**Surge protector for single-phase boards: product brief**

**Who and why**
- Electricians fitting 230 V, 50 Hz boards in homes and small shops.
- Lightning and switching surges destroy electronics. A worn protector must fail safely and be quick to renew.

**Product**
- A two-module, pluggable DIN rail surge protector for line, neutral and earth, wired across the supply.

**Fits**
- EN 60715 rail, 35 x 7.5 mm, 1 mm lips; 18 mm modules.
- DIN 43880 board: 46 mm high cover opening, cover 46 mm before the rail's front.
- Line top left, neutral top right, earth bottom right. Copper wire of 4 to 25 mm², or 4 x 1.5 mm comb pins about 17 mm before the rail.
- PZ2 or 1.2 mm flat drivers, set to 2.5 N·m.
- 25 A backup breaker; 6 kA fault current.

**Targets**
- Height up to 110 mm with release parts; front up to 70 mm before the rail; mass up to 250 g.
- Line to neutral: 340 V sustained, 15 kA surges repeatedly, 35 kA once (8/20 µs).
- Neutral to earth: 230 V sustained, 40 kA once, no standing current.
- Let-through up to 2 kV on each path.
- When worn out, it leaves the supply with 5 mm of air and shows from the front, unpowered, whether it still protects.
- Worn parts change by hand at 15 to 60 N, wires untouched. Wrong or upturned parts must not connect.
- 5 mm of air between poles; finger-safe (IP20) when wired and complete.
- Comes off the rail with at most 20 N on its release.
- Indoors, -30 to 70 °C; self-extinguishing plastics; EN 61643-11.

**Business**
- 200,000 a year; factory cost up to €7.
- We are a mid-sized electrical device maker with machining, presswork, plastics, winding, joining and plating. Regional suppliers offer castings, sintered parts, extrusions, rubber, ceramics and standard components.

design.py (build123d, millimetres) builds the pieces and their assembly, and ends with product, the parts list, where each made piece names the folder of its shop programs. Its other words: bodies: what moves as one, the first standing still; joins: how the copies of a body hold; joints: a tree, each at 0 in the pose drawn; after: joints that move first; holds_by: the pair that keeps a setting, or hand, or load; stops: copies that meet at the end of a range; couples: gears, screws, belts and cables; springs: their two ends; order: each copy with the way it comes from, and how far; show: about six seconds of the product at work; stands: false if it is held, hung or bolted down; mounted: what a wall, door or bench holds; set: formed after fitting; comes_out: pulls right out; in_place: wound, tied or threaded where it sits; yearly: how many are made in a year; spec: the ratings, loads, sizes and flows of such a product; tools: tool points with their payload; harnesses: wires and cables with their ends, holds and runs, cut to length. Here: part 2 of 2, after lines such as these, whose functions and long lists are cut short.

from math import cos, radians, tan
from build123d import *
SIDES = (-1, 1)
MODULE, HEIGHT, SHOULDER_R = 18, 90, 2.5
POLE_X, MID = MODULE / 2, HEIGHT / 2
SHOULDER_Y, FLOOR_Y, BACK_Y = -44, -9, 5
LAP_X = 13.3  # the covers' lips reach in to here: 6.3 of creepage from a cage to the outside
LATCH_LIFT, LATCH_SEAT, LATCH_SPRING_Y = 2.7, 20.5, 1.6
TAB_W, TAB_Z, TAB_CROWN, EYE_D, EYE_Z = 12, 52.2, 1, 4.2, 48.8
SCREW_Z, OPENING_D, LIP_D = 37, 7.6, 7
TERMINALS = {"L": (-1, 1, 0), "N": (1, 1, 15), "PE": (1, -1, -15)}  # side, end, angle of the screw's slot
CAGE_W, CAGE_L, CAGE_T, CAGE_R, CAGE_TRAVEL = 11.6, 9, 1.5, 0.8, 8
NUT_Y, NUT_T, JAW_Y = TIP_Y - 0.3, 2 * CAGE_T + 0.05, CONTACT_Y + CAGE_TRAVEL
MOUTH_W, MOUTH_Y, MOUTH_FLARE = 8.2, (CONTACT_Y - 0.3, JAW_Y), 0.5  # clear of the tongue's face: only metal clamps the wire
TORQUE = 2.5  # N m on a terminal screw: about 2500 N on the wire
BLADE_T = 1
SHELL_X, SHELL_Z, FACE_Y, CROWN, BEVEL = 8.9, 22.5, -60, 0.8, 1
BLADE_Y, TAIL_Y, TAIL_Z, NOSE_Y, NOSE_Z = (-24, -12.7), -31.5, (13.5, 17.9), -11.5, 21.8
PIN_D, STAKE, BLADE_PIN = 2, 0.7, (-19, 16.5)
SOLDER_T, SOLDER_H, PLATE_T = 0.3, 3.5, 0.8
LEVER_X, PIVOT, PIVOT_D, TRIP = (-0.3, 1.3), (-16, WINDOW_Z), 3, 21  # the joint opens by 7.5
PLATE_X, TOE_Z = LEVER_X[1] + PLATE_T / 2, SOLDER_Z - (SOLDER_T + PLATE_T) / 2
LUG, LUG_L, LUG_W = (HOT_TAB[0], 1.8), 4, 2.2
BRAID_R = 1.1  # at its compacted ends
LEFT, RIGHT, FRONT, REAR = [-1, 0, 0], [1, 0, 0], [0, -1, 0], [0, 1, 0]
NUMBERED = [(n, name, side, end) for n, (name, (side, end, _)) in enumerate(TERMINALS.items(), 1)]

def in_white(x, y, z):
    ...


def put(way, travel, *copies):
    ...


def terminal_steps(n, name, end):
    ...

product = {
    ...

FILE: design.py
    # A copper braid, welded to plate and blade while both are loose; between surges it carries under 1 mA
    "harnesses": [{
        "name": "Braid", "after": "Plug blade-2", "runs": [["a", 32, "b"]], "wires": [["N", "a.1", "b.1", "2.5 mm2 flex bare", 0.001]],
        "ends": {"a": {"on": "Disconnect plate-1", "by": "weld", "at": in_white(PLATE_X + PLATE_T / 2 + BRAID_R, LUG[0], -3.5), "out": [0.05, 0.9, 0.3]},
                 "b": {"on": "Plug blade-2", "by": "weld", "at": in_white(BLADE_T / 2 + BRAID_R, BLADE_Y[1] - 2.5, -BLADE_PIN[1] - 1), "out": [0.15, 0, 1]}}}],
    "order": [
        *[terminal_steps(n, name, end) for n, name, _, end in NUMBERED],
        {"put": ["Housing-1"]},
        put(RIGHT, 40, "@N"), put(RIGHT, 20, "@PE"), put(LEFT, 20, "@L"),
        put(LEFT, 25, "Side cover-1"), put(RIGHT, 25, "Side cover-2"),
        put(RIGHT, 40, "Rivet-1", "Rivet-2", "Rivet-3", "Rivet-4"),
        {"group": "latch", "steps": [{"put": ["Rail latch-1"]}, put(FRONT, 8, "Latch spring-1")]},
        {"put": ["@latch"], "path": [[0, 0, -26.5], [0, 10, 0]]},
        {"group": "varistor", "steps": [{"put": ["Varistor-1"]}, put(RIGHT, 10, "Inner electrode-1"), put(LEFT, 15, "Outer electrode-1")]},
        {"group": "lever", "steps": [{"put": ["Disconnect plate-1", "Plug blade-2"]}, put(LEFT, 10, "Flag lever-1")]},
        {"group": "white", "steps": [
            {"put": ["Varistor carrier-1"]}, put(LEFT, 16, "@varistor"), {"put": ["Potting-1"], "in_place": "poured"},
            put(RIGHT, 10, "Plug blade-1"), put(RIGHT, 15, "Red field-1"), put(RIGHT, 15, "@lever"),
            put(RIGHT, 10, "Fusible joint-1"), put(RIGHT, 10, "Trip spring-1"), put(FRONT, 55, "White shell-1")]},
        {"group": "tube", "steps": [{"put": ["Gas tube-1"]}, put(RIGHT, 10, "Tube strap-1"), put(LEFT, 10, "Tube strap-2"),
                                    put(LEFT, 10, "Plug blade-3"), put(RIGHT, 10, "Plug blade-4")]},
        {"group": "blue", "steps": [{"put": ["Tube carrier-1"]}, put(RIGHT, 15, "@tube"), put(FRONT, 55, "Blue shell-1")]},
        put(FRONT, 40, "@white"), put(FRONT, 40, "@blue"),
    ],
    "show": [
        {"move": {"latch": LATCH_LIFT}, "seconds": 0.5}, {"move": {"latch": 0}, "seconds": 0.3},
        {"move": {f"screw {name}": 1440 for name in TERMINALS}, "seconds": 1.5},
        {"move": {"trip": TRIP}, "seconds": 1.5},
        {"move": {"pull white": FLOOR_Y - SHOULDER_Y}, "seconds": 2},
    ],
    "stands": False,
    "mounted": ["Housing-1"],
    # L-N: Uc 385 V, In 20 kA, Imax 40 kA, Up 1.8 kV. N-PE: Uc 255 V, In 20 kA, Imax 50 kA, Iimp 7 kA, Up 1.5 kV. No load current.
    # The board's 25 A backup breaker clears the 6 kA fault current; IP20 holds with both cartridges in.
    "spec": {
        "size": [2 * MODULE, BACK_Y - FACE_Y, MID + TAB_Z], "volts": 230, "hz": 50, "ka": 6, "watts_lost": 0.01, "ip": 20, "grams": 185,
        "mates": [["Housing-1", "DIN foot"],
                  *[["Housing-1", "comb terminal", [side * POLE_X, sum(MOUTH_Y) / 2, HEIGHT], [0, 0, 1]] for side in SIDES]],
        "loads": [*[{"joint": f"screw {name}", "newton_metres": TORQUE} for name in TERMINALS],
                  # The cage's corner on the end wall, a screwdriver in the latch's eye, a hand on a cartridge
                  {"on": "Housing-1", "newtons": round(1000 * TORQUE / (CAGE_W - CAGE_T)), "way": [0, 0, 1], "at": [0.5 - LAP_X, NUT_Y - NUT_T, MID + SCREW_Z + CAGE_L / 2]},
                  {"joint": "latch", "newtons": 50},
                  {"on": "White shell-1", "newtons": 100, "way": REAR, "at": in_white(0, FACE_Y, -10)}],
        "work": [{"drive": "screw L", "by": "hand", "out": "cage L", "travel": CAGE_TRAVEL, "newtons": 2500}],
        "swap": {"pull": FRONT, "grip": "White shell-1", "live": False, "tools": False},
    },
}
